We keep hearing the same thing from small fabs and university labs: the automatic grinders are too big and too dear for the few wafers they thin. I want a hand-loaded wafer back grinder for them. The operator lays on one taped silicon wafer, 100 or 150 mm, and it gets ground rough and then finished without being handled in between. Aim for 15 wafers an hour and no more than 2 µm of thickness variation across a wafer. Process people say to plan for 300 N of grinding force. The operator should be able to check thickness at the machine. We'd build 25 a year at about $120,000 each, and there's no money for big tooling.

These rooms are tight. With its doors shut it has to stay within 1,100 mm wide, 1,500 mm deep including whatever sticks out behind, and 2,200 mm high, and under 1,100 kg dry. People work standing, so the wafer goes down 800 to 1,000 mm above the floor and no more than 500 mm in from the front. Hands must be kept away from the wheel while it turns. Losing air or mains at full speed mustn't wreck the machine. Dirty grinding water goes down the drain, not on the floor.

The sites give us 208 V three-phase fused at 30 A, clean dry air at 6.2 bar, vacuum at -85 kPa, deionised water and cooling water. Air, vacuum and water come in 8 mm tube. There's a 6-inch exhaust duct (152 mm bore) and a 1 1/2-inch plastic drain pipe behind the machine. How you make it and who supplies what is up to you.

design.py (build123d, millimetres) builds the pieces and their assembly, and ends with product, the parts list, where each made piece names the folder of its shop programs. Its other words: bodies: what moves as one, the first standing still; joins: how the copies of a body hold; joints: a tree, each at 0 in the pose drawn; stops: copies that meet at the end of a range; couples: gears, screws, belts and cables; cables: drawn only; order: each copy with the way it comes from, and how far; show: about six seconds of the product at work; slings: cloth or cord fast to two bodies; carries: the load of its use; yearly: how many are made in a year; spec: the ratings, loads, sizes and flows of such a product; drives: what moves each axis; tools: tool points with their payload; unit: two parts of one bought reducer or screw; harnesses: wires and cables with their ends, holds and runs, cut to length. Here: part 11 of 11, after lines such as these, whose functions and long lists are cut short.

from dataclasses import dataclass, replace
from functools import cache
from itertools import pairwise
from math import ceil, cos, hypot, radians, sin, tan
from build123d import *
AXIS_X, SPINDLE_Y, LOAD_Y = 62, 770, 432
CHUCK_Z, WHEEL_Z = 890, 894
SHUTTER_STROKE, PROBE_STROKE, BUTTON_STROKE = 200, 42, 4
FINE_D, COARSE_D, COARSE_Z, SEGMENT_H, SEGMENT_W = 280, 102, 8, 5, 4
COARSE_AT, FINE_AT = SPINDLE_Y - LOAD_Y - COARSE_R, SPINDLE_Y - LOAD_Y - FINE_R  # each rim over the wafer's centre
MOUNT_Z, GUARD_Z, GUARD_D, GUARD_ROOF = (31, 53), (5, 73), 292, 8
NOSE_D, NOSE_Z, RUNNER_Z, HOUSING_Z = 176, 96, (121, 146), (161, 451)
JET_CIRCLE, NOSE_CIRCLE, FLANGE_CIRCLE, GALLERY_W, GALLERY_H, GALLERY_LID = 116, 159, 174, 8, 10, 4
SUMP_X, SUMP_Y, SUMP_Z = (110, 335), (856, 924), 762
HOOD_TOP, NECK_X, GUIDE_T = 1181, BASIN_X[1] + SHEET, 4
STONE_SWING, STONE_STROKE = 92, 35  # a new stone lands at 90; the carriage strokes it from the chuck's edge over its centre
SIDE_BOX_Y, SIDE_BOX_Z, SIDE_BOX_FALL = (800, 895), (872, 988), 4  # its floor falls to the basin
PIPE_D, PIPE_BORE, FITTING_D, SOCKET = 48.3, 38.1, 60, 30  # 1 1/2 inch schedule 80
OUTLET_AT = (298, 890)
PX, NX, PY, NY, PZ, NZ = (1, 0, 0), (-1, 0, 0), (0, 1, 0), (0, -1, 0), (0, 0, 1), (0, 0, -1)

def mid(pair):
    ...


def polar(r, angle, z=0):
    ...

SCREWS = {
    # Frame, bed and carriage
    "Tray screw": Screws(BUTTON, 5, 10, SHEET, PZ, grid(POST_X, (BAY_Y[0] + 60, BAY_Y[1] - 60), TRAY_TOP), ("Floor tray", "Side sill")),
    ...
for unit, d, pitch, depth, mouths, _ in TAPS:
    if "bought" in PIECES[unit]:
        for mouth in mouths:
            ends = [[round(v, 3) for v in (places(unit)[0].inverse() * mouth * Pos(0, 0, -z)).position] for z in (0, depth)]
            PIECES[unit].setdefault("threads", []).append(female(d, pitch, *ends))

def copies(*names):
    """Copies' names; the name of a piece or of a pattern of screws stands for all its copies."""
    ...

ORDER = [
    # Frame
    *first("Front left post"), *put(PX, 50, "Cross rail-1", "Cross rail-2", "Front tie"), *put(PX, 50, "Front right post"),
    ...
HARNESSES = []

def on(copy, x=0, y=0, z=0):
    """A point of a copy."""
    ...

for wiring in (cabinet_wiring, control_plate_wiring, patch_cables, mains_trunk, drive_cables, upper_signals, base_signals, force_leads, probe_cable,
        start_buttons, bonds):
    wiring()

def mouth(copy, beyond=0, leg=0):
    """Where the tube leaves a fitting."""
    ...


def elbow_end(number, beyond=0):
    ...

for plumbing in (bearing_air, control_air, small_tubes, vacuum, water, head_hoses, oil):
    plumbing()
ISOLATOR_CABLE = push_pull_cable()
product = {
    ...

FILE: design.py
    "drives": [
        # Ball screws of lead 5 at 90%: 1.27 N m on the carriage's, 5.4 N m at 60 rpm on the feed's
        {"joint": "carriage", "by": ["Carriage motor case-1", "Carriage motor shaft-1"], "rated": 1400, "peak": 4200, "speed": 200, "brake": False},
        {"joint": "feed", "by": ["Feed motor case-1", "Feed motor shaft-1"], "rated": 6000, "peak": 12000, "speed": 5, "brake": True},
        {"joint": "wheel", "by": ["Spindle stator-1", "Spindle rotor-1"], "rated": 7.8, "peak": 12, "speed": 27000, "brake": False},
        {"joint": "chuck", "by": ["Work stator-1", "Work rotor-1"], "rated": 4.5, "peak": 9, "speed": 2400, "brake": False},
        {"joint": "conditioner", "by": ["Conditioner case-1", "Conditioner shaft-1"], "rated": 3.8, "peak": 4.5, "speed": 90, "brake": False},
        {"joint": "shutter rod", "by": ["Shutter cylinder-1", "Shutter rod-1"], "rated": 200, "peak": 245, "speed": 200, "brake": False},
        {"joint": "probe", "by": ["Probe body-1", "Probe plunger-1"], "rated": 1.5, "peak": 2.5, "speed": 40, "brake": False},  # gauging force
    ],
    "tools": [
        {"on": "Chuck base-1", "at": [AXIS_X, LOAD_Y, CHUCK_Z], "payload_kg": 1},  # a wafer on its carrier or template
        {"on": "Wheel mount-1", "at": [AXIS_X, SPINDLE_Y, WHEEL_Z], "payload_kg": 3},  # a steel-bodied wheel set
    ],
    "carries": [{"on": ["Chuck base-1"], "newtons": 300}],  # grinding force
    "harnesses": [harness.listed() for harness in HARNESSES],
    "cables": [ISOLATOR_CABLE],
    "order": ORDER,
    "show": [
        {"move": {"left button": BUTTON_STROKE, "right button": BUTTON_STROKE, "feed": 20}, "seconds": 0.5},
        {"move": {"carriage": COARSE_AT}, "seconds": 0.7},
        {"move": {"shutter rod": SHUTTER_STROKE}, "seconds": 0.4},
        {"move": {"left button": 0, "right button": 0, "feed": CHUCK_Z + 0.5 - WHEEL_Z - COARSE_Z, "wheel": 2160, "chuck": 450}, "seconds": 1.2,
            "steady": True},
        {"move": {"feed": 5, "wheel": 2520, "chuck": 540}, "seconds": 0.3, "steady": True},
        {"move": {"carriage": FINE_AT, "wheel": 3000, "chuck": 660}, "seconds": 0.4, "steady": True},
        {"move": {"feed": CHUCK_Z + 0.3 - WHEEL_Z, "wheel": 3960, "chuck": 900}, "seconds": 0.8, "steady": True},
        {"move": {"feed": 20, "wheel": 4320, "chuck": 990}, "seconds": 0.3},
        {"move": {"shutter rod": 0}, "seconds": 0.3},
        {"move": {"carriage": 0, "chuck": 1080}, "seconds": 0.5},
        {"move": {"conditioner": 90, "probe": PROBE_STROKE, "chuck": 1260}, "seconds": 0.6},
        {"move": {"carriage": STONE_STROKE, "chuck": 1530}, "seconds": 0.4, "steady": True},
        {"move": {"conditioner": 0, "carriage": 0, "probe": 0, "feed": 0, "chuck": 1800}, "seconds": 0.6},
    ],
    "spec": {
        "grams": 950000,
        "mates": [["Chuck rim-1", "wafer chuck 150", [AXIS_X, LOAD_Y, CHUCK_Z], PZ]],
        "flows": [
            {"of": "water", "bar": 0.05, "in": [*OUTLET_AT, SUMP_Z - 5], "out": on("Drain union-1", z=-55), "bore": PIPE_BORE - 1},
            # Bearing air as far as the gallery behind the thrust jets; it goes on through the jets and the films
            {"of": "air", "bar": 5.5, "in": elbow_end(2, -5), "out": on("Thrust plate-1", *polar(JET_CIRCLE / 2, 0, NOSE_Z + 7)), "bore": 1.5},
            {"of": "water", "bar": 6.9, "in": mouth("Jacket fitting-1", -2), "out": mouth("Jacket fitting-2", -2), "bore": 3},  # motor jacket
            {"of": "water", "bar": 3.4, "in": mouth("Union fitting-2", -2), "out": on("Spindle shaft-1", z=MOUNT_Z[1]), "bore": 5},  # to the wheels
            {"of": "air", "bar": 0.01, "in": [NECK_X + 5, mid(SIDE_BOX_Y), mid(SIDE_BOX_Z)],
                "out": on("Exhaust collar-1", z=45), "bore": 75},  # exhaust
        ],
        "loads": [{"on": "Chuck base-1", "newtons": 300, "way": NZ}, {"in": "Water jacket-1", "bar": 6.9}, {"in": "Spindle housing-1", "bar": 6.2}],
        "wafer": 150,
        "rpm": 4500,
        "volts": 208,
        "watts": 5000,
        "bar": 6.2,
        "wetted": copies("Basin", "Basin front", "Basin back", "Hood", "Chuck base", "Chuck table", "Porous disc", "Porous ring", "Wheel mount",
            "Wheel guard", "Nozzle block", "Spindle shaft", "Work shaft", "Fine wheel", "Coarse wheel", "Coaming", "Ledge", "Neck plate",
            "Conditioner bracket", "Conditioner arm", "Stone holder", "Rinse tube", "Drain spigot", "Drain sump", "Conditioner plinth",
            "Chuck land", "Chuck rim", "Side box", "Side box end", "Shutter", "Shutter track"),
        "meets": ["deionised water", "silicon slurry"],
        "range_c": [20, 25],
    },
}
